We need our own single pole miniature circuit breaker for the boards that electricians fit in homes and small shops. Make it a 32 A, C curve, 230/400 V, 50/60 Hz, 6,000 A breaker to IEC 60898-1, for -5 to 40 °C. We'd sell 2 million a year. It's a cheap product and buyers compare prices, so every piece has to earn its place. Nobody will ever repair one.

It goes on a 35 x 7.5 mm rail of 1 mm steel and must come off with a screwdriver. One module is 18 mm wide at most. The board's front plate has a window 46 mm high and its back is 45 mm in front of the rail's face. The door closes 85 mm in front of that face, and the handle has to work behind it. Stay under 95 mm tall so there's room for cables. Both ends take copper wire up to 25 mm² or a comb busbar pin of 4 x 1.5 x 12 mm, tightened to 3 N m. We get complaints about wires pushed in behind the clamp, so make that impossible. Fingers must not reach live metal. Boards run hot, so keep the loss under 4.5 W at 32 A. One finger should switch it, with no more than 15 N. It must trip even if somebody holds the handle on, and it must show whether the contacts are really open. The installer wants a changeable circuit label that stays clean.

We're a plastics moulding and metal stamping firm. Two limits: our large moulds open straight, with no slides, and the final assembly line can only lay pieces in from one side. Each breaker may have one adjustment on the test bench, no more.

---

**What has to happen inside 18 mm**

The C curve fixes two currents. The breaker must hold at 5 x 32 = 160 A and open at once at 320 A. For slow overloads it must hold 1.13 times its rating (36 A) and trip within the hour at 1.45 times (46 A). So I need a slow release and a fast one, both acting on one latch, and a chamber that can stop 6,000 A. I make the case 17.8 mm wide. With floors of 1.2 mm that leaves 15.4 mm inside, and this width governs nearly everything.

**Which way to split the case**

A deep box closed from the rear would hide the seam. But its core would be about 60 mm long, and 0.6 degrees of draft would take 0.6 mm from each side. The wire mouths would also need slides, and the mechanism would have to go in blind. I split the case down the middle of its width instead. Every opening on the edge becomes a notch at the seam, both moulds open straight, and all the inner works drop into one open half. The halves are flame-retardant PA6, closed by seven tubular brass rivets, which suits a product that is never repaired. A lapped edge closes the seam. Along the rail, and in sleeves round the rivets, the lap is 4.7 mm deep, because there the path from live metal to the outside is short.

The case is 88 mm high, of which 3 mm at each end is a collar round the wire mouth. Its nose is 45 mm high for the 46 mm window, and its shoulder is 44 mm in front of the rail.

**One break, twelve plates**

A bridge with two breaks would share the arc, but it wants two chutes. One chute takes 23 x 15.5 mm of the side view at the lower rear, and a second would take the place of the slow release. So I use one copper arm, 22 mm from pivot to nose, with an open gap of 6.0 mm. It closes on a tip of silver and tin oxide, which resists welding.

The current runs in opposite directions in the arm and in the copper strip under the tip, so the loop drives the arc rearward. There it finds a steel runner on one side and the strip's horn on the other. These spread it across twelve steel plates 0.8 mm thick, 1 mm apart, which cut it into 13 short arcs. At 25 to 30 V each they oppose with 325 to 390 V, against a supply crest of 230 x 1.414 = 325 V. Nine plates would give only 250 to 300 V. The plates press into two cheeks of vulcanised fibre. Gas leaves through two slits of 1.7 x 13 mm, 44 mm² together, at the lower rear, away from the user.

**A handle that cannot hold the contacts shut**

If the handle's crank drove the contact arm directly, a held handle would hold the fault. So the crank pushes a wire link, the link pushes a small lever, and the lever is pivoted on a carrier that turns about the main pin. A catch bars the lever, and then lever and carrier move as one. When the catch lets go, the lever folds by 53 degrees and the carrier flies open while the handle stays up.

The handle swings 80 degrees and turns the carrier 21.7 degrees. The crank ends 21 degrees past dead centre, so the springs hold the handle on. After the contacts touch, the carrier goes on for 6 degrees, of which I allow 2.2 for play in the pivots. The rest gives 22 x sin 3.8° = 1.5 mm of overtravel. The contact spring then pushes with about 17 N at 7.5 mm from the pin, so the tip gets 17 x 7.5 / 22 = 5.8 N.

Closing stores about 51 N mm in the springs over 18 mm at the grip, a mean of 3 N. I estimate the peak at 9 N.

The carrier has a red nose and a green flag, which move behind a window in the front cap. Since the carrier bears the contact arm, the colour follows the contacts and not the handle.

**Slow release**

A bimetal strip carries the load current and lifts the catch's finger. The common grade of 0.78 microhm metre is tempting. Over the 18 mm between its braids, at 4.56 mm² of section, it would be 3.1 milliohm and lose 3.2 W at 32 A. A grade with a nickel middle layer, at 0.45 microhm metre, loses 1.8 W. The coil adds 0.8 W, and with contacts and leads I estimate 3.7 W in all. The first grade would bring that to about 5 W, so I take the second.

The strip is welded to the steel arc runner, which rests on a rivet boss and doubles as a sprung support. An M3 screw rocks it. A quarter turn is 0.125 mm, and the levers make that 0.125 x 19.3 / 8.3 = 0.29 mm at the strip's tip. That is the one adjustment. Only a braid joins the strip to the terminal, so a stiff wire cannot shift the setting.

**Fast release**

A five-turn coil pulls a 5.5 mm steel core over 2.4 mm against a 3 N spring. The core's brass rod hits the catch and then knocks the arm off its tip. I estimate a pull of 2.7 N at the crest of 160 A and 7.3 N at 320 A. Spring and latch together resist with 6 N.

**Terminals, rail and label**

A screw bearing straight on the wire would cut its strands. I use a folded steel cage that an M5 screw draws forward over 7.4 mm, so that it squeezes the wire under a copper plate. At 3 N m the thrust is about 3 / (0.2 x 0.005) = 3,000 N, or 211 MPa in the thread. The cage wall is folded double where it is tapped, which gives five turns of thread. A clipped-on shutter follows the cage and covers the mouth behind it. The collar round each mouth keeps fingertips off the plate.

A fixed hook takes the upper lip of the rail, and a sprung acetal latch takes the lower. The latch moves 2.4 mm and has to clear 2.15 mm at most. Its slot narrows from 1.15 to 0.8 mm, so it wedges on the 1 mm lip. A clear polycarbonate cover swings up from the label.

**Making two million**

Plastics are injection moulded: PA6 for case, cap, flag and shutters, and glass-filled grades for handle, carrier, lever, catch and coil tube. Terminal plates, fixed contact, runner, yoke and cages are formed from strip, which asks for one thickness per piece. The cages are then hardened and coated with zinc flake. Arm, bimetal and splitter plates are blanked. Screws, cores and push rod are cold headed. Springs, link and coil are wound or bent from wire. The two pivot pins and the calibration screw and nut are standard bought parts.

**Order of assembly**

The magnetic release, the clamps, the chute and the carrier with its lever, arm and catch are built on the bench. The braids are welded there too, joining bimetal, upper terminal and arm into one set. Then the base half lies flat and takes the pins, the magnetic release, the braided set, adjuster and chute, then the opening and handle springs, the handle, the link, and the rail latch with its spring. The cover half closes it and the rivets go in. The breaker is calibrated at about 41 A and the screw is locked with lacquer. Last, the label cover is laid in and the front cap snaps over its pivots.

**Check against the brief**

- Width: met, 17.8 mm. Height: met, 88 mm, and the latch stays within that when pulled out.
- Front plate: met, nose 45 mm in 46 mm, shoulder 44 mm against 45 mm.
- Door at 85 mm: met. The grip reaches 75.4 mm in mid-swing.
- Rail and removal: met by size, with only 0.25 mm to spare at the latch in the worst position.
- Wire and comb pin: met for the pin and for solid or stranded wire. The mouth is 7.4 mm high and 8 mm wide, narrowing to 5.8 mm beside the plate. Flexible wire of 25 mm² can be thicker than 7.4 mm, so that is missed for now. The mouth, the cage's travel and the shutter must grow to suit the thickest such wire, which takes room from the works behind them, and that is then to be tested.
- Wire behind the clamp: met. With the cage fully drawn up, a gap under 1 mm remains.
- 3 N m: the screw meets it. With at most 199 MPa of torsion it sees √(211² + 3 x 199²) = 404 MPa, and 23MnB4 hardened to class 8.8 yields at 640 MPa. The cage is the weak spot: taken as a fixed beam, its 2 mm floor sees 3,000 x 11.4 / 8 / 6 = 710 MPa at the corners. But the side walls, 11.1 mm long, bend with it, which leaves 710 x 11.4 / 22.5 = 360 MPa there and puts 2 x 710 - 360 = 1,060 MPa in the middle of the floor. Soft DC01 yields far below that, so the cage is folded from annealed 51CrV4 and then hardened to yield at 1,300 MPa or more, 1.2 times that stress. This adds a furnace run. But the holes for the shutter's barbs run on through the floor as a groove 1.6 mm deep. That cuts its section modulus from 6 to about 4.8 mm³, and 1,060 x 6 / 4.8 = 1,325 MPa is too much. The holes must end in the side walls, so that the floor stays whole. The coating is zinc flake, because electroplating can make steel that hard crack. The hardened cage is to be tested, and so are its folds, which are tight for this steel at 1 mm inside radius.
- Fingers: to be tested with the standard's test finger. The mouths and the 7.4 mm screw holes are too small for a finger to pass, and the screw heads lie 4 mm deep. Without the collars the terminal plates would begin only 1.6 mm behind the mouths, and a fingertip can press in that far. With them the plates lie 4.6 mm deep. Even through a round hole as wide as the mouth's diagonal, 10.9 mm, a round fingertip 12 mm thick would reach only 6 - √(6² - 5.45²) = 3.5 mm. The test finger is slimmer: its tip is bevelled and has a radius of 4 mm, so it fills the 8 mm width of the mouth only about 4 mm behind its end. That leaves 4.6 - 4 = 0.6 mm to the plates, which is little. The 12 mm comb pin must still pass the middle of the clamp's screw, 10.5 mm deep, or the cage tilts. It does so by 1.5 mm, so the collars can hardly be longer. When the mouths grow for flexible wire, the finger's reach must be worked out again.
- Handle force: 9 N estimated against 15 N, to be tested.
- Loss: 3.7 W estimated against 4.5 W, to be tested.
- Tripping with the handle held: met by the geometry. State window and changeable label: met.
- 160 and 320 A: to be tested. At 160 A the pull is only 0.3 N below the force of the core's own spring. A stiffer spring must widen that, out of the 7.3 - 6 = 1.3 N to spare at 320 A.
- 36 and 46 A: to be tested. The catch needs 2.1 mm of lift. I expect at most 1.7 mm at 36 A and at least 2.4 mm at 46 A, and first samples must confirm the strip grade.
- -5 to 40 °C: to be tested. Nothing compensates the strip, and 45 K moves it about 0.6 mm at the catch's finger, so a hot board trips earlier. The standard counts from 30 °C. At 40 °C it must hold 32 A, which I expect to lift the strip at most 1.7 x (32/36)² + 0.13 = 1.5 mm. At -5 °C it must trip at 61 A, which should give at least 2.4 x (61/46)² - 0.5 = 3.7 mm. If samples trip at 32 A in a hot board, a second strip must compensate the first.
- 6,000 A and the rest of IEC 60898-1: to be tested.
- Straight large moulds, one adjustment: met.
- Final assembly from one side: missed for two pieces. Everything up to the rivets goes in from one side, but the label cover and the front cap go on from the front, at a station of their own. Can you add one after the line, where the riveted breaker lies with its nose up?
- Cost: not costed. Pieces, tools and bench work have to be priced for 2 million a year before release.

The model that follows still has the small mouths, the grooved cage floors and the soft core spring. I will not release it until they are put right and you have agreed to the extra station.

design.py (build123d, millimetres) builds the pieces and their assembly, and ends with product, the parts list, where each made piece names the folder of its shop programs. Its other words: bodies: what moves as one, the first standing still; joins: how the copies of a body hold; joints: a tree, each at 0 in the pose drawn; holds_by: the pair that keeps a setting, or hand, or load; stops: copies that meet at the end of a range; loops: pins that close a linkage; couples: gears, screws, belts and cables; followers: pushed along until they touch; springs: their two ends; order: each copy with the way it comes from, and how far; show: about six seconds of the product at work; stands: false if it is held, hung or bolted down; mounted: what a wall, door or bench holds; limbs: a latch, tab or flap that bends as part of its piece; yearly: how many are made in a year; spec: the ratings, loads, sizes and flows of such a product; tools: tool points with their payload; harnesses: wires and cables with their ends, holds and runs, cut to length; tolerances: datums, sizes and fits that matter, by piece. Part 1 of 2:

FILE: design.py
"""Single-pole miniature circuit breaker, C32, standing switched off.

Sizes are in side view: X forward from the rail's face, Y up from the middle, Z across to the left.
"""
from math import acos, asin, atan2, degrees, hypot

from build123d import *


# Case
WIDTH, HEIGHT, NOSE_H = 17.8, 88, 45
COLLAR = 3  # round each wire mouth, keeps fingertips off the terminal plate
LEDGE, HUMP_R, HUMP_STEP, SLOT_W = (0.8, 1.9), 8, 0.5, 9.1
BACK, SHOULDER, CHIN, FACE = -5.5, 44, 62, 66  # depths
WALL, FLOOR, RIB, LAP, DRAFT, PLAY = 1.5, 1.2, 1.2, 0.8, 0.6, 0.1
FIT = 0.05  # a side, at the pivots of the mechanism
RAIL, RAIL_LIP, RAIL_FLARE, RAIL_HOOK, RAIL_LEAD = 35.3 / 2, 1.1, 1.6, 15.5, 1.5  # DIN foot for an EN 60715 rail 35 x 7.5
HEEL, VENTS, VENT = (8.5, 5), (3.1, 6), (1.7, 13)  # lower rear corner, cut away over the latch
FULCRUM, ANVIL = Vector(12, 12.5), Vector(26.2, -1.45)  # rivets in the arc chamber; their bosses carry the runner and the fixed contact
RIVETS = [(41, 25.6), (41, -25.6), (52, -19), (9, 34.5), (3.4, -31), FULCRUM, ANVIL]
RIVET_D, RIVET_WALL, RIVET_HEAD, RIVET_SINK, RIVET_BOSS, BOSS_D = 2.5, 0.3, 3.6, 0.5, 5.9, 5.2
SLEEVE_D, DEEP_LAP, REAR_WALL, LEAD_IN = 4.25, 4.7, 1.75, 0.3  # over 6.3 of creepage along the seam, from live metal to the rivets and the rail
HALF, END, NOSE = WIDTH / 2, HEIGHT / 2 - COLLAR, NOSE_H / 2
ROOM, FRONT = HALF - FLOOR, FACE - FLOOR

# Front cap and label cover
CAP_EDGE, NOTCH_TOP = 7.4, 13.2
NOTCH = 1.15
WINDOW, WINDOW_AT, WINDOW_BEVEL = (5, 1.5), Vector(-1.2, 9.5), 0.45
LID_PIVOT, LID_T, LID_TOP, LID_EYE, LID_ARM = Vector(64.5, 11.5), 1, 7, 1.5, 1.9
PIP_D, LABEL_PIP = 1.5, Vector(6.6, 4.6)
NUB_AT, NUB = 2.1, (0.25, 0.7, 0.3)  # cones that snap behind the cap when the label cover is shut, and rest on its face when it is up
SNAP_X, SNAP_Y, SNAP_T, BARB, BARB_L = 57.5, (14.5, 18.5), 1, 0.65, 1.8
EAR_Y, EAR_T, EAR_L = 19.5, 0.6, 2.5

# Handle
HANDLE, SWING = Vector(59, -9.5), 80
DRUM_R, DRUM_W, STEM_T = 6.6, 8.8, 4.4
GRIP_W, GRIP_FROM, GRIP_AT, GRIP_R = 17.6, 8.4, 12.8, 3.1
RIDGES, RIDGE_PITCH, RIDGE_D, RIDGE_W = 11, 18, 0.7, 14.3

# Terminals
SCREW_Y, ACCESS_D, SCREW_TURNED = 33.5, 7.4, (0, 118)
CROSS, CROSS_W, CROSS_DEPTH, KERF_DEPTH = 4.8, 1.2, 2, 1.2
SCREW_D, SCREW_PITCH, SCREW_L, HEAD_D, HEAD_RIM, HEAD_H = 5, 0.8, 13, 8, 1.9, 2.9  # M5
JAW, OPENING, MOUTH_W, JAW_SEAT = 24, 7.4, 8, 0.9  # comb terminal, also for wire to 25 mm2
CAGE_T, CAGE_W, CAGE_L, CAGE_R, CAGE_LAP = 2, 13.4, 9, 1, 3.7  # the lap is as high as an M5 nut
SHUTTER_FOOT, APRON, CLIP, CLIP_AT, CLIP_HOLE = 1, (4.6, 10, 1.2), (0.85, 1.6, 0.6), 6.5, 2.4
STRIP_T, STRIP_W, STRIP_R, HORN_R = 1.2, 7.6, 1, 1.4

# Mechanism, placed from the main pin
MAIN = Vector(45.5, 7)
PIN_D, PIN_L, JOURNAL_D, BOSS_R = 2, 16, 4.2, 2.2
FLAG_Z, CARRIER_Z, LEVER_Z, LINK_Z = (-5.4, -4.2), (-4.2, -2.2), (2.2, 5), 6.7
CRANK, LINK_L, LINK_D, LINK_R, LINK_LEG = 5, 11.6, 1.5, 2, 5.5
LEVER_PIVOT, LINK_EYE, LEVER_L, BITE, RESET_GAP = Vector(13, -2), Vector(9.6, -4.5), 8.9, 0.6, 0.3
STUD_D, STUD_SHANK, STUD_HEAD, STUD_RIM, STUD_BORE = 2.3, 1.8, (3, 0.5), (3, 0.3), (1.2, 1)
CARRIER_EDGE, RED_R, FLAG_R, FLAG_SPAN, STOP_D = -5.3, 17.4, 18.7, 10, 2.1
ARM_T, ARM_L, ARM_NOSE, ARM_HUB, ARM_BELLY, LUG = 1.6, 22, 2.5, 3.9, 1.2, 2
WIPE, LOST = 6, 2.2  # degrees of the carrier after the contacts touch; the play of the pivots takes LOST of them
RELEASE = -5.5  # degrees of the catch until its pad meets the open arm
OPENER, SEAT, SEAT_WALL, TAIL = Vector(11.5, 2), Vector(0.5, 7.5), 7, Vector(-3, 9.8)
PAD_R, PAD_D, FINGER_ON, FINGER_D, FINGER_ROOT = 9.5, 3, Vector(-16.8, 12.9), 1.8, (-5, 0)

# Magnetic release: the core pulls 2.7 N at the crest of 160 A and 7.3 N at 320 A; its spring and the latch take 3 N each
CORE_X, CORE_D, CORE_L, CORE_TAIL, STROKE, WELL = 37, 5.5, 11.5, 1.5, 2.4, (3, 6)
POLE_D, POLE_FLANGE, POLE_SPIGOT, POLE_HEAD, POLE_GRIP = 6.1, (7.6, 0.8), 4, (4.8, 0.4), 0.04
ROD_D, ROD_L, ROD_HEAD = 1.5, 16.4, (2.8, 0.6)
TUBE_D, TUBE_FLOOR = 8.1, 0.9
YOKE_T, YOKE_W, YOKE_X, YOKE_Y = 1.5, 12.4, (31.2, 45.7), (-19.4, -3)
COIL_WIRE, COIL_R, COIL_TURNS, COIL_PITCH, COIL_LEAD = 2.2, 5.25, 5, 2.3, 4.5

# Thermal release, contact and arc chute
BIMETAL_GRADE = {"microhm_metre": 0.45, "specific_deflection_per_K": 14.9e-6}  # strip with a nickel middle layer, for the 32 A rating
BIMETAL_AT, BIMETAL_L, BIMETAL_FOOT, BIMETAL_T, BIMETAL_TIP, BIMETAL_TAB = Vector(2.1, 18.3), 29.2, 3.7, 0.6, 2.4, 2
# The runner is the bimetal's sprung support: the screw rocks it on the fulcrum with 11 N, and a quarter turn lifts the bimetal 0.3
RUNNER_T, RUNNER_FREE, RUNNER_END, ADJUSTER_X, ADJUSTER_L, NUT_Y, NUT_H = 0.8, 2, -24.3, 3.7, 10, 25, 2.4
# Braids: free length, points, and the ways in which they leave their welds; that of the arm is a slack loop
ARM_BRAID = 23.5, [(21.8, 20.3, -2.8), (31, 22, -5), (36, 16, -4), (35, 9.5, -2.3)], [(1, 0.4, -0.4), (0.4, 1, -0.25)]
FOOT_BRAID = 12.3, [(17, 24.6, -2.3), (3.8, 20.3, -4.4)], [(-1, -0.35, -0.4), (1, 0.3, -0.05)]
TIP, TIP_AT, PARTITION, ARM_SLOT = (4, 4, 0.8), Vector(23.5, 2.7), Vector(28, 16.1), 2
PLATES, PLATE_T, PLATE_PITCH, PLATE_W, PLATE_L = 12, 0.8, 1.8, 13.4, 15.5
CHUTE, CHEEK_T, CHEEK_W, TAB_W, TAB_PITCH = Vector(14.3, -14.3), 0.8, 23, 2.5, 8

# Rail latch
LATCH_X, LATCH_W, LATCH_BAR, LATCH_SEAT, LATCH_POST, LATCH_TRAVEL = (-4.35, -0.05), 12, 1, -23.5, Vector(-1.7, -32.5), 2.4
WEDGE, LATCH_TIP = (0.8, 1.15), 0.35  # slot at the root and the end of the nose's wedge: it bears on the rail's lip 0.5 before its stop

# Coil springs: wire, outside, active coils, free length, fitted length
SPRINGS = {
    "opening": (0.55, 5.5, 6, 16.8, NOSE - WALL - MAIN.Y - OPENER.Y),
    "contact": (0.6, 4, 4, 8.1, SEAT_WALL - SEAT.X),
    "catch": (0.2, 2.6, 6, 8.5, SEAT_WALL - SEAT.X),
    "core": (0.35, 2.7, 11, 11.1, WELL[1] - ROD_HEAD[1] + STROKE),
    "latch": (0.4, 2.8, 10, 11, LATCH_SEAT - LATCH_POST.Y),
}
# Handle spring and its pegs
TORSION_WIRE, TORSION_R, TORSION_TURNS, TORSION_PITCH, TORSION_LEGS = 0.45, 3.25, 4.75, 0.5, (6.5, 4.4)
TORSION_Z, PEG_D, PEG_H = -7.15, 1.6, 1.5
# Reset spring, left-handed: it takes the lever home through the play of the link
RESET_WIRE, RESET_R, RESET_TURNS, RESET_PITCH, RESET_LEGS, RESET_Z, RESET_BOSS = 0.35, 2.1, 6.35, 0.55, (7.6, 3.6), -1.85, 3.4


def turn(point, angle):
    return Vector(point).rotate(Axis.Z, angle)


def bearing(way):
    return degrees(atan2(way.Y, way.X))


def knee(a, from_a, b, from_b):
    """The point at these distances from a and b, on the right of the line from a to b."""
    span = (b - a).length
    return a + turn((from_a, 0), bearing(b - a) - degrees(acos((from_a**2 + span**2 - from_b**2) / (2 * from_a * span))))


# The linkage. Switched on, the crank stands 21 degrees past dead centre and 29 to the link, so the springs hold the handle on its stop.
OFF, EYE = -SWING / 2, LINK_EYE - LEVER_PIVOT
CRANK_OFF = knee(HANDLE, CRANK, MAIN + LINK_EYE, LINK_L)
CRANK_ON, CRANK_PIN = HANDLE + turn(CRANK_OFF - HANDLE, SWING), turn(CRANK_OFF - HANDLE, -OFF)
THROW = bearing(knee(CRANK_ON, LINK_L, MAIN, LINK_EYE.length) - MAIN) - bearing(LINK_EYE)
FOLD = bearing(knee(MAIN + LEVER_PIVOT, EYE.length, CRANK_ON, LINK_L) - MAIN - LEVER_PIVOT) - bearing(EYE) % 360  # tripped, handle held on
ARM_OFF = 180 + degrees(asin((MAIN.Y - TIP_AT.Y - TIP[2] - ARM_NOSE) / ARM_L)) - THROW + WIPE
TOOTH = knee(Vector(), (LEVER_PIVOT.length**2 - LEVER_L**2) ** 0.5, LEVER_PIVOT, LEVER_L)  # its load passes through the main pin
PAD, FINGER = turn((PAD_R, 0), ARM_OFF + degrees(asin((ARM_BELLY + PAD_D / 2) / PAD_R)) - RELEASE), turn(FINGER_ON, -THROW)
GREEN_ANGLE = degrees(asin((WINDOW_AT.Y - MAIN.Y) / FLAG_R)) + 0.5
RED_ANGLE = GREEN_ANGLE - THROW + LOST / 2
PEG_OUT = TORSION_R + (TORSION_WIRE + PEG_D) / 2
OVERFOLD = bearing(knee(MAIN + LEVER_PIVOT, EYE.length, HANDLE, CRANK + LINK_L) - MAIN - LEVER_PIVOT) - bearing(EYE) % 360  # the freed handle passes dead centre
FOLD_STOP = turn((LEVER_L - 1, -STOP_D / 2), bearing(TOOTH - LEVER_PIVOT) + OVERFOLD)  # from the lever's rivet
RESET_ANGLE = bearing(FOLD_STOP) - degrees(acos((RESET_R + (RESET_WIRE + STOP_D) / 2) / FOLD_STOP.length))
RESET_END = RESET_ANGLE - 360 * RESET_TURNS

# The magnetic release, stacked from the tube's floor
TUBE_Y, YOKE_SPAN, COIL_L = YOKE_Y[0] - YOKE_T / 2 - CORE_TAIL, YOKE_Y[1] - YOKE_Y[0], COIL_TURNS * COIL_PITCH
POLE_Y, POLE_L, COIL_Y = TUBE_Y + CORE_L + STROKE, YOKE_SPAN + CORE_TAIL - CORE_L - STROKE, (sum(YOKE_Y) - COIL_L) / 2
YOKE_HOLES = TUBE_D + 2 * PLAY, POLE_SPIGOT + PLAY

# Middle lines of the bent strips
JAW_X, JAW_END, JAW_ROOT = JAW - STRIP_T / 2, END - WALL - PLAY, 26.6
LEAD_X, HORN_X, HORN_Y = CORE_X - COIL_R - (COIL_WIRE + STRIP_T) / 2, 26.6, TIP_AT.Y - STRIP_T / 2
FOOT_X, SADDLE_Y = BIMETAL_AT.X + BIMETAL_FOOT, FULCRUM.Y + (RIVET_BOSS + RUNNER_T) / 2
RUNNER_X, RUNNER_Y = REAR_WALL + PLAY + RUNNER_T / 2, BIMETAL_AT.Y - RUNNER_T / 2
UPPER_PLATE = [(JAW_X, JAW_END), (JAW_X, JAW_ROOT), (14.5, JAW_ROOT)]
LOWER_PLATE = [(JAW_X, -JAW_END), (JAW_X, -JAW_ROOT), (LEAD_X, -JAW_ROOT), (LEAD_X, COIL_Y + 1)]
FIXED_CONTACT = [(LEAD_X, COIL_Y + COIL_L - 1), (LEAD_X, HORN_Y), (13.5, HORN_Y), (HORN_X, -6.3), (HORN_X, -22)]
APEX, BEND = Vector(21.8, SADDLE_Y), Vector(RUNNER_X, -1)
RUNNER = [(BIMETAL_AT.X, RUNNER_Y), (FOOT_X + 0.5, RUNNER_Y), (FULCRUM.X - 3, SADDLE_Y), APEX, BEND, (RUNNER_X, RUNNER_END)]
YOKE = [(YOKE_X[i], YOKE_Y[j]) for i, j in ((0, 0), (1, 0), (1, 1), (0, 1))]
CAGE_BACK, CAGE_SIDE = JAW - STRIP_T - OPENING - CAGE_T, (CAGE_W - CAGE_T) / 2
CAGE_X = CAGE_BACK + CAGE_T / 2, JAW + 0.5 + CAGE_T / 2, JAW + 0.55 + 1.5 * CAGE_T  # floor, inner and outer layer
CAGE = [(CAGE_X[1], CAGE_LAP), (CAGE_X[1], -CAGE_SIDE), (CAGE_X[0], -CAGE_SIDE), (CAGE_X[0], CAGE_SIDE), (CAGE_X[2], CAGE_SIDE), (CAGE_X[2], -CAGE_SIDE)]

# Walls of both shells by their middle lines
BESIDE = RIB / 2 + PLAY
POCKET_X, POCKET_Y, KEEPER_X = CAGE_BACK - SHUTTER_FOOT - RIB / 2, SCREW_Y - CAGE_L / 2 - PLAY - BESIDE, JAW + SCREW_L + HEAD_RIM + 0.4
SHEATH = CAGE_BACK - APRON[0] - PLAY - BESIDE, SCREW_Y + CAGE_L / 2 - 2 * PLAY - BESIDE
YOKE_WALL = Vector(YOKE_X[1] + YOKE_T / 2 + BESIDE, YOKE_Y[1] + YOKE_T / 2 + BESIDE)
HORN_WALL, DUCT_Y, TRAP = HORN_X + STRIP_T / 2 + BESIDE, -24.2, (2.75 + BESIDE, NUT_Y - BESIDE, NUT_Y + NUT_H + RIB / 2)
SADDLE, TAIL_SEAT = Vector(JAW + 1.6, JAW_ROOT - STRIP_T / 2 - BESIDE), Vector(RUNNER_X + (RUNNER_T + RIB) / 2, RUNNER_END - 2 * PLAY - BESIDE)
BACKING = [BEND + turn((along, RUNNER_T / 2 + 2 * PLAY + BESIDE), bearing(APEX - BEND)) for along in (0, (APEX - BEND).length - 4.6)]
POCKET = [[(SHOULDER - 1, POCKET_Y), (POCKET_X, POCKET_Y), (POCKET_X, SHEATH[1]), SHEATH, (SHEATH[0], END - 1)],  # with a sheath for the shutter
          *[[(x, SCREW_Y + CAGE_L / 2 + 2 * PLAY), (x, END - 1)] for x in (JAW - STRIP_T - BESIDE, JAW + BESIDE, JAW + 5, JAW + 9)]]  # the first two seat the jaw's end
OPENER_RIBS = [[(MAIN.X + OPENER.X + dx, NOSE - 1), (MAIN.X + OPENER.X + dx, NOSE - 3.4)] for dx in (0, -3.7, 3.7)]
WALLS = [
    *[[(x, side * y) for x, y in line] for line in POCKET for side in (1, -1)],  # terminal pockets
    *OPENER_RIBS[1:],  # pocket of the opening spring
    [(CORE_X + 3.5, YOKE_WALL.Y), YOKE_WALL, (YOKE_WALL.X, 1 - NOSE)],  # between yoke and handle
    [(x, YOKE_Y[0] - YOKE_T / 2 - BESIDE) for x in (CORE_X + TUBE_D / 2 + 0.3, YOKE_WALL.X)],  # under the yoke
    [(x, TUBE_Y - TUBE_FLOOR - BESIDE) for x in (CORE_X - 4, SHOULDER - 1)],  # under the coil tube
    [(TIP_AT.X - 2.5, HORN_Y - (STRIP_T + RIB) / 2), (ANVIL.X, HORN_Y - (STRIP_T + RIB) / 2)],  # under the fixed contact
    [(HORN_WALL, ANVIL.Y), (HORN_WALL, -POCKET_Y)], [(APEX.X - 1.2, PARTITION.Y), PARTITION, PARTITION - Vector(0, 1.1)],  # round the arc chamber
    BACKING, [(1, TAIL_SEAT.Y), TAIL_SEAT, TAIL_SEAT + Vector(0, 2.8)],  # behind the runner, and the seat of its tail
    [(JAW - 4.5, SADDLE.Y), SADDLE, (SADDLE.X, POCKET_Y)],  # under the upper terminal plate
    [(HORN_WALL, DUCT_Y), (21.5, DUCT_Y), (21.5, -POCKET_Y)], [(POCKET_X + 1, -POCKET_Y), (9, -POCKET_Y)],  # exhaust duct and baffle
    [(BACK + 1, TRAP[1]), (ADJUSTER_X + TRAP[0], TRAP[1]), (ADJUSTER_X + TRAP[0], TRAP[2]), (BACK + 1, TRAP[2])],  # nut trap
    [(ADJUSTER_X - TRAP[0], y) for y in (RAIL + 1, TRAP[2])],
    *[[(ADJUSTER_X + dx, TRAP[2]), (ADJUSTER_X + dx, to)] for dx, to in ((-2.3, END - 1), (2.3, RIVETS[3][1]))],  # take the nut's thrust
    [(x, LATCH_POST.Y - RIB / 2) for x in (1, LATCH_X[0] + LATCH_BAR + 2 * PLAY)],  # seat of the latch spring
]
# Low ribs, by the width of what lies between those of both shells
CHUTE_TOP = CHUTE.Y + PLATE_L / 2 + BESIDE
LEDGES = {
    CAGE_W: [[(POCKET_X, y), (JAW + SCREW_L - 2, y)] for middle in (SCREW_Y, -SCREW_Y) for y in (middle - 2.6, middle + 2.6)],
    STRIP_W: [
        [(1, 2 * CHUTE.Y - CHUTE_TOP), (6, 2 * CHUTE.Y - CHUTE_TOP)], [(1, CHUTE_TOP), (6, CHUTE_TOP)], [(21, CHUTE_TOP), (LEAD_X + 0.3, CHUTE_TOP)],
        *[[(x, y), (to, y)] for x, to in ((1, WALL + RIB), (HORN_X - BESIDE, LEAD_X + 0.3)) for y in (-11, YOKE_Y[0])],  # round the chute
        [(1, RUNNER_Y - 0.3), (FOOT_X, RUNNER_Y - 0.3)], [(APEX.X - 4.8, SADDLE_Y - 2.3), (APEX.X - 0.8, PARTITION.Y)],  # beside the runner
        [(TIP_AT.X, 1), TIP_AT], [(PARTITION.X, 0), (PARTITION.X, TIP_AT.Y + 1)],  # beside the fixed contact
        [(21, 7), (13, 2.5), (10.5, CHUTE_TOP - 0.4)],  # narrows the arc's way
    ],
    ARM_SLOT: [[(PARTITION.X, TIP_AT.Y + PLAY), (PARTITION.X, PARTITION.Y - 1)]],  # parts the arc from the mechanism, and guides the arm
    YOKE_W: [[(x, TUBE_Y - TUBE_FLOOR - BESIDE), (x, YOKE_WALL.Y - 0.3)] for x in (CORE_X - 3.2, CORE_X + 5.5)],
    LATCH_W: [[(BACK + 0.5, y), (1, y)] for y in (-RAIL - 2, LATCH_POST.Y - 1.5)],
    SPRINGS["latch"][1]: [[(LATCH_X[0] + LATCH_BAR + 2 * PLAY, y), (1, y)] for y in (LATCH_SEAT - LATCH_TRAVEL - RIB / 2, LATCH_POST.Y + 3)],
}
ON_BASE, UNDER_BASE = (Align.CENTER, Align.CENTER, Align.MIN), (Align.CENTER, Align.CENTER, Align.MAX)


def level(z):
    return Plane.XY.offset(z)


def rect(x0, x1, y0, y1, mode=Mode.ADD):
    """A rectangle by its edges."""
    with Locations(((x0 + x1) / 2, (y0 + y1) / 2)):
        Rectangle(abs(x1 - x0), abs(y1 - y0), mode=mode)


def disc(at, d, mode=Mode.ADD):
    with Locations(at):
        Circle(d / 2, mode=mode)


def band(points, t=RIB, r=0.3):
    """A face of even thickness t along the points, with inside radius r at the corners."""
    with BuildSketch(mode=Mode.PRIVATE) as face:
        with BuildLine():
            FilletPolyline(points, radius=r + t / 2) if len(points) > 2 else Line(points)
        trace(line_width=t)
    return face.sketch


def sector(r0, r1, middle, angle):
    """A piece of a ring."""
    with BuildSketch(mode=Mode.PRIVATE) as face:
        with BuildLine():
            CenterArc((0, 0), (r0 + r1) / 2, middle - angle / 2, angle)
        trace(line_width=r1 - r0)
    return face.sketch


def drafted(amount, mode=Mode.ADD):
    """Extrudes the last sketch with draft: what is added narrows, what is cut widens."""
    solids = []
    for prism in extrude(amount=amount, mode=Mode.PRIVATE).solids():
        foot = prism.faces().sort_by(Axis.Z)[0 if amount > 0 else -1]
        sides = [face for face in prism.faces() if abs(face.normal_at().Z) < 0.5]
        solids.append(prism.draft(sides, Plane(foot.center(), z_dir=(0, 0, amount)), DRAFT if mode == Mode.ADD else -DRAFT))
    add(solids, mode=mode)


def case_outline(inset=0):
    """The side view of the case, or a line inside it; the wall along the rail is thicker."""
    rear = inset * (REAR_WALL / WALL - 1)
    with BuildSketch(mode=Mode.PRIVATE) as face:
        Polygon((rear, HEEL[1] - END), (HEEL[0], -END), (SHOULDER, -END), (SHOULDER, -NOSE), (CHIN, -NOSE), (CHIN, HANDLE.Y), (FRONT, 0),
                (FRONT, NOSE), (SHOULDER, NOSE), (SHOULDER, END), (BACK, END), (BACK, RAIL + rear), (rear, RAIL + rear), align=None)
        if inset:
            offset(amount=-inset, kind=Kind.INTERSECTION)
    return face.sketch


def half_shell(cover):
    """What both shells share, lying below the seam; the cover has a rebate where the base has a tongue."""
    with BuildSketch(mode=Mode.PRIVATE) as plan:
        add(case_outline())
        disc(HANDLE, 2 * HUMP_R)
        Polygon(HANDLE + turn((HUMP_R - 0.5, 0), 57), (FACE, LEDGE[0]), (FACE, LEDGE[1]), (FRONT - 1, LEDGE[1]), align=None)
        Polygon((-4.4, RAIL), (-2.8, RAIL_HOOK), (-RAIL_FLARE, RAIL_HOOK), (-RAIL_LIP, RAIL), align=None)  # fixed hook
        Polygon((BACK, HEEL[1] + 1 - END), (1, HEEL[1] + 1 - END), (1, -RAIL), (BACK + RAIL_LEAD, -RAIL), (BACK, -RAIL - RAIL_LEAD), align=None)  # latch housing
        for side in (1, -1):  # collars of the wire mouths
            rect(CAGE_BACK + CAGE_T - RIB, JAW, side * (END - 1), side * (END + COLLAR))
    room, lap_out, lap_in = map(case_outline, (WALL, LAP - PLAY if cover else LAP, WALL + PLAY))
    with BuildPart() as half:
        with BuildSketch(level(-ROOM)):
            add(plan.sketch)
        extrude(amount=-FLOOR)
        with BuildSketch(level(-ROOM)):
            add(plan.sketch)
            add(room, mode=Mode.SUBTRACT)
            disc(HANDLE, 2 * DRUM_R + 4 * PLAY, Mode.SUBTRACT)
            rect(CHIN, FACE, CAP_EDGE, NOSE - WALL, Mode.SUBTRACT)  # open under the cap
            rect(sum(LATCH_X), 0, -END, -RAIL, Mode.SUBTRACT)  # latch channel
            add([band(line) for line in WALLS])
            for side in (1, -1):
                rect(KEEPER_X - RIB, KEEPER_X + RIB, side * POCKET_Y, side * (END - 1))  # keeps the screw in
                rect(RIVETS[0][0] + 0.5, SHOULDER - 1, side * (NOSE - WALL), side * POCKET_Y)
            with Locations(RIVETS):
                Circle(RIVET_BOSS / 2)
        drafted(ROOM)
        for width, lines in LEDGES.items():
            with BuildSketch(level(-ROOM)):
                add([band(line) for line in lines])
            drafted(ROOM - width / 2 - PLAY)
        for at, face in ((MAIN, LEVER_Z[1] if cover else -FLAG_Z[0]), (HANDLE, DRUM_W / 2)):  # pin bosses
            with BuildSketch(level(-ROOM)):
                disc(at, BOSS_D)
            drafted(ROOM - face - 2 * PLAY)
            with BuildSketch(level(-PIN_L / 2 - PLAY)):
                disc(at, PIN_D + 0.05)
            extrude(amount=HALF, mode=Mode.SUBTRACT)
            with Locations(at + Vector(0, 0, -face - 2 * PLAY)):
                Cone(PIN_D / 2, PIN_D / 2 + LEAD_IN, LEAD_IN, align=UNDER_BASE, mode=Mode.SUBTRACT)
        with BuildSketch(level(-ROOM)):  # bearing of the label cover
            rect(FRONT - 3, FRONT, CAP_EDGE - 1, NOTCH_TOP + 0.8)
        extrude(amount=1)
        with BuildSketch(level(-STRIP_W / 2 - PLAY)):  # seats of the terminal plates
            add([band(line, STRIP_T + 2 * PLAY, STRIP_R - PLAY) for line in (UPPER_PLATE, LOWER_PLATE)])
        drafted(HALF, Mode.SUBTRACT)
        for width, front in ((MOUTH_W, JAW - STRIP_T - RIB - 2 * PLAY), (STRIP_W - 2 * JAW_SEAT, JAW - STRIP_T)):  # wire mouths
            with BuildSketch(level(-width / 2)):
                for side in (1, -1):
                    rect(CAGE_BACK + CAGE_T + (width < MOUTH_W), front, side * (END - 3), side * (END + COLLAR + 1))
            drafted(HALF, Mode.SUBTRACT)
        with BuildSketch(level(-MOUTH_W / 2 - RIB)):  # coring of the collars, open to the outside
            for side in (1, -1):
                rect(CAGE_BACK + CAGE_T, JAW - RIB, side * END, side * (END + COLLAR - RIB))
        drafted(-HALF, Mode.SUBTRACT)
        with BuildSketch(level(-VENT[1] / 2)), Locations([(x, 3 - END) for x in VENTS]):  # vents
            Rectangle(VENT[0], HEEL[1] + 2)
        drafted(HALF, Mode.SUBTRACT)
        with BuildSketch(level(-SLOT_W / 2)):  # handle slot; its ends stop the stem
            apex = HANDLE - Vector(STEM_T / 2 / turn((1, 0), -OFF).Y, 0)
            Polygon(apex, *[apex + turn((3 * DRUM_R, 0), angle) for angle in (OFF, -OFF)], align=None)
            rect(HANDLE.X, FACE, HANDLE.Y, HANDLE.Y + DRUM_R + PLAY)
        drafted(HALF, Mode.SUBTRACT)
        with Locations([Plane.YZ.offset(KEEPER_X) * Pos(y, 0) for y in (SCREW_Y, -SCREW_Y)]):
            Cylinder(ACCESS_D / 2, SHOULDER - KEEPER_X, align=ON_BASE, mode=Mode.SUBTRACT)
            Cylinder(HEAD_D / 2 + 0.15, HEAD_H, align=UNDER_BASE, mode=Mode.SUBTRACT)
        with BuildSketch(Plane.XZ.offset(-END)):  # way to the calibration screw
            disc((ADJUSTER_X, 0), 3.2)
        extrude(amount=END - TRAP[1] + RIB, mode=Mode.SUBTRACT)
        with BuildSketch(level(-HALF)):  # step of the cheek
            rect(FRONT + 0.2, FACE + 2, HANDLE.Y - HUMP_R, HANDLE.Y + HUMP_R - 2)
        extrude(amount=HUMP_STEP, mode=Mode.SUBTRACT)
        with BuildSketch(level(-HALF)):  # room for the label cover's arm
            rect(FACE - LID_ARM - PLAY, FACE, LEDGE[1], NOTCH_TOP)
            rect(FACE - 2 * LID_EYE - 2 * PLAY, FACE, 2 * LID_PIVOT.Y - NOTCH_TOP, NOTCH_TOP)
        extrude(amount=NOTCH, mode=Mode.SUBTRACT)
        with BuildSketch(level(-HALF)):  # for its nub
            disc(LID_PIVOT - Vector(0, NUB_AT), 2 * (NUB[1] + PLAY))
        extrude(amount=NOTCH + NUB[2], mode=Mode.SUBTRACT)
        with BuildSketch(level(-HALF)):  # for the cap's ear
            rect(FRONT - EAR_L - PLAY, FRONT, EAR_Y - PLAY, NOSE)
        extrude(amount=EAR_T + PLAY / 2, mode=Mode.SUBTRACT)
        with BuildSketch(level(-HALF)):  # for the cap's barb and the label cover's pip
            rect(SNAP_X - BARB_L - 0.2, SNAP_X + 0.15, SNAP_Y[0] - 0.15, SNAP_Y[1] + 0.15)
            disc(LID_PIVOT, PIP_D + 2 * PLAY)
        extrude(amount=HALF, mode=Mode.SUBTRACT)
        seam = Sketch(half.faces().group_by(Axis.Z)[-1])
        with BuildSketch() as lap:  # lapped edge
            add(lap_out)
            add(lap_in if cover else room, mode=Mode.SUBTRACT)
            if not cover:
                add(seam, mode=Mode.INTERSECT)
        extrude(amount=-LAP - PLAY, mode=Mode.SUBTRACT) if cover else extrude(amount=LAP)
        with BuildSketch(level(-DEEP_LAP - 2 * PLAY if cover else LAP)):  # deep lap along the rail
            add(lap.sketch)
            rect(BACK + 2, 2 * WALL, -JAW_ROOT, RAIL + 2 * WALL, Mode.INTERSECT)
        drafted(HALF, Mode.SUBTRACT) if cover else drafted(DEEP_LAP - LAP)
        with BuildSketch(level(-DEEP_LAP - 2 * PLAY if cover else 0)), Locations(RIVETS):  # sleeves round the rivets
            Circle(SLEEVE_D / 2 + (PLAY / 2 if cover else 0))
        drafted(HALF, Mode.SUBTRACT) if cover else drafted(DEEP_LAP)
        if cover:
            with Locations(RIVETS):
                Cone(SLEEVE_D / 2, SLEEVE_D / 2 + LEAD_IN, 2 * LEAD_IN, align=UNDER_BASE, mode=Mode.SUBTRACT)
        with BuildSketch(level(-HALF)), Locations(RIVETS):
            Circle((RIVET_D + PLAY) / 2)
        drafted(WIDTH, Mode.SUBTRACT)
        with BuildSketch(level(-HALF)), Locations(RIVETS):
            Circle(RIVET_HEAD / 2 + 2 * PLAY)
        extrude(amount=RIVET_SINK, mode=Mode.SUBTRACT)
    return half.part


def make_base_shell():
    with BuildPart() as base:
        add(half_shell(cover=False))
        with BuildSketch(level(-ROOM)):  # stop of the carrier
            rect(MAIN.X + LINK_EYE.X, FRONT - 1, MAIN.Y + CARRIER_EDGE - 2, MAIN.Y + CARRIER_EDGE)
        drafted(ROOM + CARRIER_Z[1])
        with BuildSketch(level(-ROOM)):  # peg of the handle spring; ribs that rest the opening spring and stiffen its seat
            disc(HANDLE + Vector(1 - TORSION_LEGS[0], -PEG_OUT), PEG_D)
            add([band(OPENER_RIBS[0]), band([OPENER_RIBS[1][0], (OPENER_RIBS[1][0][0], MAIN.Y)])])
        extrude(amount=PEG_H)
    return base.part


def make_cover_shell():
    with BuildPart() as cover:
        add(half_shell(cover=True))
        with BuildSketch(level(-ROOM)):  # keeps the opening spring in its pocket
            add(band(OPENER_RIBS[0]))
        drafted(ROOM - LAP - PLAY)
        with BuildSketch(level(-ROOM)), Locations(MAIN):  # keeps the catch spring in its channel
            add(sector(SEAT.Y + 1.2, SEAT.Y + 1.2 + RIB, 65, 50))
        drafted(ROOM - LEVER_Z[1] - 2 * PLAY)
        mirror(about=Plane.XY, mode=Mode.REPLACE)
    return cover.part


def make_rivet():
    grip = WIDTH - 2 * RIVET_SINK
    with BuildPart() as rivet:
        Cylinder(RIVET_D / 2, grip)
        with Locations([(0, 0, side * (grip + RIVET_WALL) / 2) for side in (1, -1)]):
            Cylinder(RIVET_HEAD / 2, RIVET_WALL)
        Hole(RIVET_D / 2 - RIVET_WALL)
    return rivet.part


def make_front_cap():
    """Seen from the front: X to the right, Y up, Z forward from its back."""
    inner, leg, hook = HALF - NOTCH, ROOM - PLAY, SNAP_X - FRONT
    with BuildPart() as cap:
        with BuildSketch():
            rect(-HALF, HALF, NOTCH_TOP, NOSE)
            rect(-inner, inner, CAP_EDGE, NOTCH_TOP)
            with Locations(WINDOW_AT):
                Rectangle(*WINDOW, mode=Mode.SUBTRACT)
        extrude(amount=FLOOR)
        fillet(cap.edges().group_by(Axis.Z)[-1].sort_by(Axis.Y)[-1], 0.5)
        chamfer(cap.faces().sort_by(Axis.Z)[-1].inner_wires()[0].edges(), WINDOW_BEVEL)
        for side in (1, -1):  # over the label cover's pips and nubs
            with Locations(Plane((side * (inner + PLAY), LID_PIVOT.Y, LID_PIVOT.X - FRONT), x_dir=(0, 1, 0), z_dir=(side, 0, 0))):
                Cylinder(PIP_D / 2 + PLAY, NOTCH + PLAY, align=UNDER_BASE, mode=Mode.SUBTRACT)
                with Locations((-NUB_AT, 0, -FIT)):
                    Cone(*NUB, align=UNDER_BASE, mode=Mode.SUBTRACT)
        with BuildSketch(Plane.XZ.offset(-SNAP_Y[1])):  # snap legs
            Polygon((leg - SNAP_T, 0), (leg - SNAP_T + 0.1, hook - BARB_L), (leg, hook - BARB_L), (ROOM + BARB, hook - 0.3), (ROOM + BARB, hook),
                    (leg, hook), (leg, 0), align=None)
            mirror(about=Plane.YZ)
        extrude(amount=SNAP_Y[1] - SNAP_Y[0])
        with BuildSketch():  # ears that hold the shells together
            rect(HALF - EAR_T, HALF, EAR_Y, NOSE)
            mirror(about=Plane.YZ)
        extrude(amount=-EAR_L)
    return cap.part


def make_label_cover():
    """Seen from the front, about its hinge."""
    top, bottom, side = LID_TOP - LID_PIVOT.Y, LEDGE[1] + 0.15 - LID_PIVOT.Y, Plane.YZ.offset(HALF - NOTCH + PLAY)
    with BuildPart() as lid:
        with BuildSketch(side):
            Circle(LID_EYE)
            rect(bottom, 0, LID_EYE - LID_ARM, LID_EYE)
            disc((-NUB_AT, 0), 2 * NUB[1])
        extrude(amount=NOTCH - PLAY)
        with BuildSketch(side):
            Circle(PIP_D / 2)
        extrude(amount=PLAY - NOTCH)
        with Locations(side * Pos(-NUB_AT, 0)):
            Cone(*NUB, align=UNDER_BASE)
        with BuildSketch(level(LID_EYE)):
            rect(0, HALF, bottom, top)
        extrude(amount=-LID_T)
        with BuildSketch(level(LID_EYE - LID_T)):  # pip that holds the label
            disc((LABEL_PIP.X, LABEL_PIP.Y - LID_PIVOT.Y), PIP_D)
        extrude(amount=LID_T - FLOOR)
        mirror(about=Plane.YZ)
        with Locations((0, bottom - 0.8)):  # nick for a finger nail
            Hole(1.3)
    return lid.part


def make_handle():
    """About its pin, the stem along X."""
    with BuildPart() as handle:
        with BuildSketch():
            Circle(DRUM_R)
            rect(0, GRIP_AT, -STEM_T / 2, STEM_T / 2)
        drafted(DRUM_W / 2)
        with BuildSketch():
            root, middle = Vector(GRIP_FROM, -STEM_T / 2), Vector(GRIP_AT, 0)
            touch = knee(root, ((middle - root).length**2 - GRIP_R**2) ** 0.5, middle, GRIP_R)
            Polygon(root, touch, (touch.X, -touch.Y), (root.X, -root.Y), align=None)
            disc(middle, 2 * GRIP_R)
        drafted(GRIP_W / 2)
        fillet(handle.edges().filter_by(Axis.Y).filter_by_position(Axis.Z, 1, DRUM_W / 2).sort_by(Axis.X)[-1], 0.6)
        fillet(handle.edges().group_by(Axis.Z)[-1], 0.3)
        with BuildSketch():
            with Locations((GRIP_AT, 0)), PolarLocations(GRIP_R + PLAY, RIDGES, -RIDGE_PITCH * (RIDGES - 1) / 2, RIDGE_PITCH * RIDGES):
                Circle(RIDGE_D / 2)
        drafted(RIDGE_W / 2)
        with BuildSketch():  # coring, and the hole for a tie bar or seal wire
            add([sector(3, DRUM_R - RIB, bearing(CRANK_PIN) + side * 90, 122) for side in (1, -1)])
            disc((GRIP_AT, 0), 3)
        drafted(GRIP_W / 2, Mode.SUBTRACT)
        mirror(about=Plane.XY)
        Hole(PIN_D / 2 + FIT)
        with Locations(CRANK_PIN):
            Hole(LINK_D / 2 + FIT)
        with BuildSketch(level(-DRUM_W / 2)):  # peg of the spring
            disc(turn((-PEG_OUT, 1.1 - TORSION_LEGS[1]), -OFF), PEG_D)
        extrude(amount=-PEG_H)
    return handle.part


def make_carrier():
    low, top = CARRIER_Z
    outer, seat = SEAT_WALL + 1.4, SPRINGS["contact"][1] / 2 + PLAY
    with BuildPart() as carrier:
        with BuildSketch(level(low)):
            Polygon((-7.6, -2.4), (-5.6, CARRIER_EDGE), (RED_R - RIB, CARRIER_EDGE), (RED_R - RIB, OPENER.Y), (outer, OPENER.Y),
                    (outer, SEAT.Y + seat + 1), (TAIL.X - LUG, SEAT.Y + seat + 1), align=None)
            add(sector(RED_R - 3, RED_R, RED_ANGLE, FLAG_SPAN))
            with Locations(OPENER):  # tongue in the opening spring
                Rectangle(3.4, 3.6)
        extrude(amount=top - low)
        with BuildSketch(level(top)):
            add(sector(RED_R - RIB, RED_R, RED_ANGLE, FLAG_SPAN))  # nose, in the window when on
            rect(SEAT_WALL - 1, outer, SEAT.Y - seat - 1, SEAT.Y + seat + 1)  # channel for the contact and catch springs
            rect(SEAT_WALL - 1, SEAT_WALL, SEAT.Y - seat, SEAT.Y + seat, Mode.SUBTRACT)
            disc(turn((5.8, PAD_D / 2 + 1), bearing(PAD)), STOP_D)  # stop of the catch, against the arm of its pad
            disc(LEVER_PIVOT + FOLD_STOP, STOP_D)  # stop of the folded lever and of its spring
        drafted(LEVER_Z[1] - top)
        with BuildSketch(level(top)):  # stop of the arm
            rect(TAIL.X - LUG, TAIL.X, SEAT.Y, TAIL.Y + 0.5)
        extrude(amount=ARM_T / 2 - top)
        with BuildSketch(level(top)):  # boss under the lever
            disc(LEVER_PIVOT, RESET_BOSS)
        drafted(LEVER_Z[0] - PLAY - top)
        with BuildSketch(level(top)):  # shoulder under the arm
            Circle(JOURNAL_D / 2 + 1)
        extrude(amount=-ARM_T / 2 - PLAY - top)
        with BuildSketch(level(FLAG_Z[0])):
            Circle(JOURNAL_D / 2)
        extrude(amount=LEVER_Z[1] - FLAG_Z[0])
        Hole(PIN_D / 2 + FIT)
        with Locations(LEVER_PIVOT):
            Hole((STUD_SHANK + PLAY) / 2)
    return carrier.part


def make_flag():
    vane = sector(FLAG_R - 1, FLAG_R, GREEN_ANGLE, FLAG_SPAN)
    with BuildPart() as flag:
        with BuildSketch(level(FLAG_Z[0])):
            Circle(JOURNAL_D / 2 + 1.4)
            add([band([(0, 0), LEVER_PIVOT], 3), vane])
            disc(LEVER_PIVOT, 4.8)
            Polygon(LEVER_PIVOT + Vector(0, 2), LEVER_PIVOT + Vector(1, -1), *[turn((FLAG_R - 0.5, 0), GREEN_ANGLE + a) for a in (-4, 4)], align=None)
            Circle(JOURNAL_D / 2 + PLAY, mode=Mode.SUBTRACT)
            disc(LEVER_PIVOT, STUD_SHANK + PLAY, Mode.SUBTRACT)
        extrude(amount=FLAG_Z[1] - FLAG_Z[0])
        with BuildSketch(level(FLAG_Z[1])):
            add(vane)
        drafted(WINDOW[0] / 2 - WINDOW_AT.X + 0.6 - FLAG_Z[1])
    return flag.part


def make_latch_lever():
    """About its rivet."""
    reach, peg = LEVER_L + BITE / 2, turn((RESET_R + (RESET_WIRE + PEG_D) / 2, PEG_D / 2 - RESET_LEGS[1]), RESET_END)
    with BuildPart() as lever:
        with BuildSketch():
            Circle(BOSS_R)
            disc(EYE, 4)
            disc(peg, PEG_D + 0.8)
            add([band([(0, 0), EYE], 4), band([(0, 0), peg], PEG_D + 0.8)])
            with Locations(Rot(Z=bearing(TOOTH - LEVER_PIVOT))):  # nose, on the catch's tooth
                Polygon((0, RESET_GAP), (reach, RESET_GAP), (reach - 0.3, 1.8), (0, BOSS_R), align=None)
            with Locations(Pos(-LEVER_PIVOT) * Rot(Z=RED_ANGLE - FLAG_SPAN / 2)):  # heel, against the carrier's nose
                rect(LEVER_PIVOT.length - 1, RED_R - 0.4, -1.6, -0.05)
            Circle(STUD_D / 2 + FIT, mode=Mode.SUBTRACT)
            disc(EYE, LINK_D + 2 * FIT, Mode.SUBTRACT)
        extrude(amount=LEVER_Z[1] - LEVER_Z[0])
        with BuildSketch():  # peg of the reset spring
            disc(peg, PEG_D)
        extrude(amount=-PEG_H)
    return lever.part


def make_trip_catch():
    """Its pad lies over the push rod and passes the blow straight on to the arm; its finger lies over the bimetal."""
    low, top = LEVER_Z
    posts = (PAD, PAD_D), (FINGER, FINGER_D)
    with BuildPart() as catch:
        with BuildSketch(level(low)):
            with Locations(Rot(Z=bearing(TOOTH))):
                Polygon((0, -2.6), (TOOTH.length, -1.6), (TOOTH.length, BITE / 2), (0, BITE / 2), align=None)
            add(band([FINGER_ROOT, FINGER], FINGER_D))
            disc(FINGER, FINGER_D + 0.3)
            rect(TAIL.X + 0.5, SEAT.X, 0, SEAT.Y + 1.6)
        extrude(amount=top - low)
        with Locations((SEAT.X, SEAT.Y, (low + top) / 2)):  # tongue in the catch spring
            Box(2.4, 1.4, 1.4)
        with BuildSketch(level(ARM_T / 2 + PLAY)):
            Circle(JOURNAL_D / 2 + 1.3)
            add(band([(0, 0), PAD], PAD_D))
            disc(PAD, PAD_D + 0.3)
        extrude(amount=top - ARM_T / 2 - PLAY)
        with BuildSketch(level(low)):
            for at, d in posts:
                disc(at, d)
        drafted(-low - 1.2)
        Hole(JOURNAL_D / 2 + FIT)
    return catch.part


def make_contact_arm():
    with BuildPart() as arm:
        with BuildSketch() as outline:
            Circle(ARM_HUB)
            with Locations(Rot(Z=ARM_OFF)):
                Polygon((0, -3.6), (12, -3.6), (ARM_L, -ARM_NOSE), (ARM_L, ARM_NOSE), (ARM_L - 5, ARM_BELLY), (0, ARM_BELLY), align=None)
                disc((ARM_L, 0), 2 * ARM_NOSE)
            rect(TAIL.X, SEAT.X, 0, TAIL.Y)
            fillet(outline.vertices().filter_by_position(Axis.X, TAIL.X - PLAY, SEAT.X + PLAY).filter_by_position(Axis.Y, 3, TAIL.Y), 0.6)
            with Locations(SEAT):  # tongue in the contact spring
                RectangleRounded(2.6, 2.2, 0.6)
            Circle(JOURNAL_D / 2 + FIT, mode=Mode.SUBTRACT)
        extrude(amount=ARM_T / 2, both=True)
    return arm.part


def make_link():
    with BuildPart() as link:
        with BuildLine(Plane.XZ):
            FilletPolyline((0, -LINK_LEG), (0, 0), (LINK_L, 0), (LINK_L, -LINK_LEG), radius=LINK_R)
        with BuildSketch(level(-LINK_LEG)):
            Circle(LINK_D / 2)
        sweep()
    return link.part


def winding(d, radius, turns, pitch, legs, left=False):
    """A coil about Z that starts on the X axis, with straight legs."""
    with BuildPart() as coil:
        with BuildLine():
            Helix(pitch, pitch * turns, radius, lefthand=left)
        with BuildSketch(Plane.XZ):
            disc((radius, 0), d)
        sweep(is_frenet=True)
        for end, leg in zip(coil.faces().filter_by(GeomType.PLANE).sort_by(Axis.Z), legs):
            extrude(end, leg)
    return coil.part


def make_coil():
    return winding(COIL_WIRE, COIL_R, COIL_TURNS, COIL_PITCH, (COIL_LEAD, COIL_LEAD))


def make_handle_spring():
    return winding(TORSION_WIRE, TORSION_R, TORSION_TURNS, TORSION_PITCH, TORSION_LEGS)


def make_reset_spring():
    return winding(RESET_WIRE, RESET_R, RESET_TURNS, RESET_PITCH, RESET_LEGS, left=True)


def make_spring(name):
    d, outer, _, _, fitted = SPRINGS[name]
    with BuildPart() as spring:
        Cylinder(outer / 2, fitted, align=ON_BASE)
        Hole(outer / 2 - d)
    return spring.part


def strip(line, t, width, r):
    """A bent strip, about the start of its middle line."""
    with BuildPart() as bent:
        with BuildSketch():
            add(band([Vector(point) - Vector(line[0]) for point in line], t, r))
        extrude(amount=width / 2, both=True)
    return bent.part


def make_upper_terminal_plate():
    return strip(UPPER_PLATE, STRIP_T, STRIP_W, STRIP_R)


def make_lower_terminal_plate():
    return strip(LOWER_PLATE, STRIP_T, STRIP_W, STRIP_R)


def make_fixed_contact():
    return strip(FIXED_CONTACT, STRIP_T, STRIP_W, HORN_R)


def make_arc_runner():
    return strip(RUNNER, RUNNER_T, STRIP_W, STRIP_R)


def make_yoke():
    with BuildPart() as yoke:
        add(strip(YOKE, YOKE_T, YOKE_W, YOKE_T / 2))
        for y, d in zip((0, YOKE_SPAN), YOKE_HOLES):
            with Locations(Plane.ZX.offset(y) * Pos(0, CORE_X - YOKE_X[0])):
                Cylinder(d / 2, YOKE_T, mode=Mode.SUBTRACT)
    return yoke.part


def make_cage():
    with BuildPart() as cage:
        add(strip(CAGE, CAGE_T, CAGE_L, CAGE_R))
        with Locations(Plane.YZ.offset(CAGE_T / 2) * Pos(-CAGE_LAP, 0)):  # M5 through both layers
            Cylinder(SCREW_D / 2, 3 * CAGE_T, mode=Mode.SUBTRACT)
        with Locations(Plane.XZ.offset(CAGE_LAP) * Pos(CAGE_BACK + CLIP_AT - CAGE_X[1], 0)):  # for the shutter's barbs
            Cylinder(CLIP_HOLE / 2, CAGE_W, mode=Mode.SUBTRACT)
    return cage.part


def make_shutter():
    """Clips on the cage's back; its apron closes the mouth behind the cage. X forward, Z out toward the mouth."""
    (length, width, thick), (clip_t, clip_w, barb), edge = APRON, CLIP, CAGE_L / 2 + FIT
    inner, hook = CAGE_W / 2 + FIT, CLIP_AT - clip_w / 2
    with BuildPart() as shutter:
        with BuildSketch():
            rect(-length, 0, -width / 2, width / 2)
        drafted(edge + thick)
        with BuildSketch():
            Polygon((-SHUTTER_FOOT, 0), (0, 0), (0, inner), (hook, inner), (hook, inner - barb), (hook + 0.4, inner - barb), (hook + clip_w, inner + 0.2),
                    (hook + clip_w, inner + clip_t), (-SHUTTER_FOOT, inner + clip_t), align=None)
            mirror(about=Plane.XZ)
        extrude(amount=clip_w / 2, both=True)
        with BuildSketch(level(edge)):
            rect(-length - 1, -SHUTTER_FOOT, -width, width)
        drafted(-CAGE_L, Mode.SUBTRACT)
    return shutter.part


# The screw's recess: a cross with a small rib between its arms
CROSS_ARM = [(CROSS / 2, -CROSS_W / 2), (CROSS / 2, CROSS_W / 2), (1.3, CROSS_W / 2), (1.05, 0.8), (1.6, 1.6), (0.8, 1.05), (CROSS_W / 2, 1.3)]
CROSS_OUTLINE = [tuple(turn(corner, 90 * k))[:2] for k in range(4) for corner in CROSS_ARM]


def make_terminal_screw():
    r, rim = SCREW_D / 2, HEAD_D / 2
    with BuildPart() as screw:
        with BuildSketch(Plane.XZ):
            with BuildLine():
                Polyline((0, HEAD_H), (0, -SCREW_L), (r - 0.5, -SCREW_L), (r, 0.5 - SCREW_L), (r, 0), (rim, 0), (rim, HEAD_RIM))
                TangentArc((0, HEAD_H), (rim, HEAD_RIM), tangent=(1, 0))
            make_face()
        revolve(axis=Axis.Z)
        with BuildSketch(level(HEAD_H)):
            Polygon(*CROSS_OUTLINE, align=None)
        extrude(amount=-CROSS_DEPTH, mode=Mode.SUBTRACT)
        with BuildSketch(level(HEAD_H)):
            Rectangle(HEAD_D + 1, CROSS_W)
        extrude(amount=-KERF_DEPTH, mode=Mode.SUBTRACT)
    return screw.part


def make_contact_tip():
    with BuildPart() as tip:
        with BuildSketch():
            RectangleRounded(*TIP[:2], 0.5)
        extrude(amount=TIP[2])
    return tip.part


def make_bimetal():
    wide, narrow = STRIP_W / 2, BIMETAL_TIP / 2
    with BuildPart() as bimetal:
        with BuildSketch() as outline:
            Polygon((0, 0), (BIMETAL_L, 0), (BIMETAL_L, narrow), (BIMETAL_L - 4.8, narrow), (BIMETAL_L - 7.6, wide), (0, wide), align=None)
            mirror(about=Plane.XZ)
            rect(0, BIMETAL_FOOT, 0, wide + BIMETAL_TAB)  # takes the terminal's braid, and shows which side is up
            fillet(outline.vertices(), 0.5)
        extrude(amount=BIMETAL_T)
    return bimetal.part


def stepped(*steps, z=0):
    """The half section of a round piece, from its diameters and their lengths."""
    profile = [(0, z)]
    for d, length in steps:
        profile += [(d / 2, z), (d / 2, z := z + length)]
    return [*profile, (0, z)]


def revolved(profile, bore=0, depth=None):
    """A round piece about Z, bored from its top."""
    with BuildPart() as piece:
        with BuildSketch(Plane.XZ):
            Polygon(*profile, align=None)
        revolve(axis=Axis.Z)
        if bore:
            with Locations((0, 0, profile[-1][1])):
                Hole(bore / 2, depth)
    return piece.part


MOVING_CORE = stepped((CORE_D, CORE_L))
POLE = [(POLE_D, POLE_L - POLE_FLANGE[1]), POLE_FLANGE]
PUSH_ROD = stepped(ROD_HEAD, (ROD_D, ROD_L - ROD_HEAD[1]))
STUD = [STUD_HEAD, (STUD_D, LEVER_Z[1] - LEVER_Z[0] + 3 * PLAY), (STUD_SHANK, LEVER_Z[0] - PLAY - FLAG_Z[0])]


def make_moving_core():
    return revolved(MOVING_CORE, *WELL)


def make_fixed_core():
    """As set: knurled in the tube, and riveted over the yoke."""
    return revolved(stepped(*POLE, (POLE_SPIGOT, YOKE_T), POLE_HEAD), ROD_D + 2 * PLAY)


def make_push_rod():
    return revolved(PUSH_ROD)


def make_lever_rivet():
    """A hollow-tailed shoulder rivet as set, head down: it holds the flag on the carrier, and the lever turns on its shoulder."""
    return revolved(stepped(*STUD, STUD_RIM), *STUD_BORE)

def make_coil_tube():
    length = CORE_L + STROKE + POLE[0][1]
    with BuildPart() as tube:
        Cylinder(TUBE_D / 2, TUBE_FLOOR, align=UNDER_BASE)
        with BuildSketch():
            Circle(TUBE_D / 2)
            Circle(CORE_D / 2 + 0.07, mode=Mode.SUBTRACT)
        drafted(length)
        with Locations((0, 0, length)):  # seat of the fixed core
            Hole((POLE_D - POLE_GRIP) / 2, POLE[0][1] + PLAY)
    return tube.part


def make_splitter_plate():
    """The notch opens along Y, toward the contacts."""
    mouth, throat = Vector(4.2, PLATE_L / 2), Vector(0.8, 2)
    with BuildPart() as plate:
        with BuildSketch():
            RectangleRounded(PLATE_W, PLATE_L, 0.6)
            with GridLocations(0, TAB_PITCH, 1, 2):
                RectangleRounded(PLATE_W + 2 * CHEEK_T, TAB_W, PLATE_T / 2)
            Polygon((-mouth.X, mouth.Y), (-throat.X, throat.Y), throat, mouth, align=None, mode=Mode.SUBTRACT)
            with Locations((0, throat.Y)):
                SlotOverall(5, 2 * throat.X, rotation=90, mode=Mode.SUBTRACT)
        extrude(amount=PLATE_T / 2, both=True)
    return plate.part


def make_chute_cheek():
    with BuildPart() as cheek:
        with BuildSketch():
            RectangleRounded(CHEEK_W, PLATE_L, 2)
            with GridLocations(PLATE_PITCH, TAB_PITCH, PLATES, 2):
                Rectangle(PLATE_T, TAB_W - 0.1, mode=Mode.SUBTRACT)  # tight on the tabs
        extrude(amount=CHEEK_T / 2, both=True)
    return cheek.part


def make_rail_latch():
    back, front = LATCH_X
    stop, tail, tip = LATCH_POST.Y - RIB, 0.2 - END, -RAIL_FLARE - LATCH_TIP
    with BuildPart() as latch:
        with BuildSketch():
            Polygon((back, tail), (front, tail), (front, -RAIL), (-WEDGE[0], -RAIL), (-WEDGE[1], WEDGE[1] - RAIL_FLARE - RAIL_HOOK), (-RAIL_FLARE, -RAIL_HOOK),
                    (tip, -RAIL_HOOK), (back, back - tip - RAIL_HOOK), align=None)  # its nose has lead-ins of 45 degrees on both sides
            rect(back + LATCH_BAR, front, stop, LATCH_SEAT, Mode.SUBTRACT)  # room for the spring and its seat
            rect(back + RIB, front, tail + 1.6, tail + 4, Mode.SUBTRACT)  # groove for a screwdriver
            for low, high in ((tail + 4, stop), (LATCH_SEAT, -RAIL)):  # coring
                rect(back + RIB, front - RIB, low + 1, high - 1, Mode.SUBTRACT)
        drafted(LATCH_W / 2)
        mirror(about=Plane.XY)
    return latch.part


def make_pivot_pin():
    """ISO 2338."""
    with BuildPart() as pin:
        Cylinder(PIN_D / 2, PIN_L, align=ON_BASE)
        chamfer(pin.edges().filter_by(GeomType.CIRCLE), 0.2)
    return pin.part


def make_calibration_screw():
    """ISO 4026 M3 x 10."""
    with BuildPart() as screw:
        Cylinder(1.5, ADJUSTER_L, align=UNDER_BASE)
        chamfer(screw.edges().sort_by(Axis.Z)[0], 0.35)
        with BuildSketch():
            RegularPolygon(0.75, 6, major_radius=False)
        extrude(amount=-2, mode=Mode.SUBTRACT)
    return screw.part
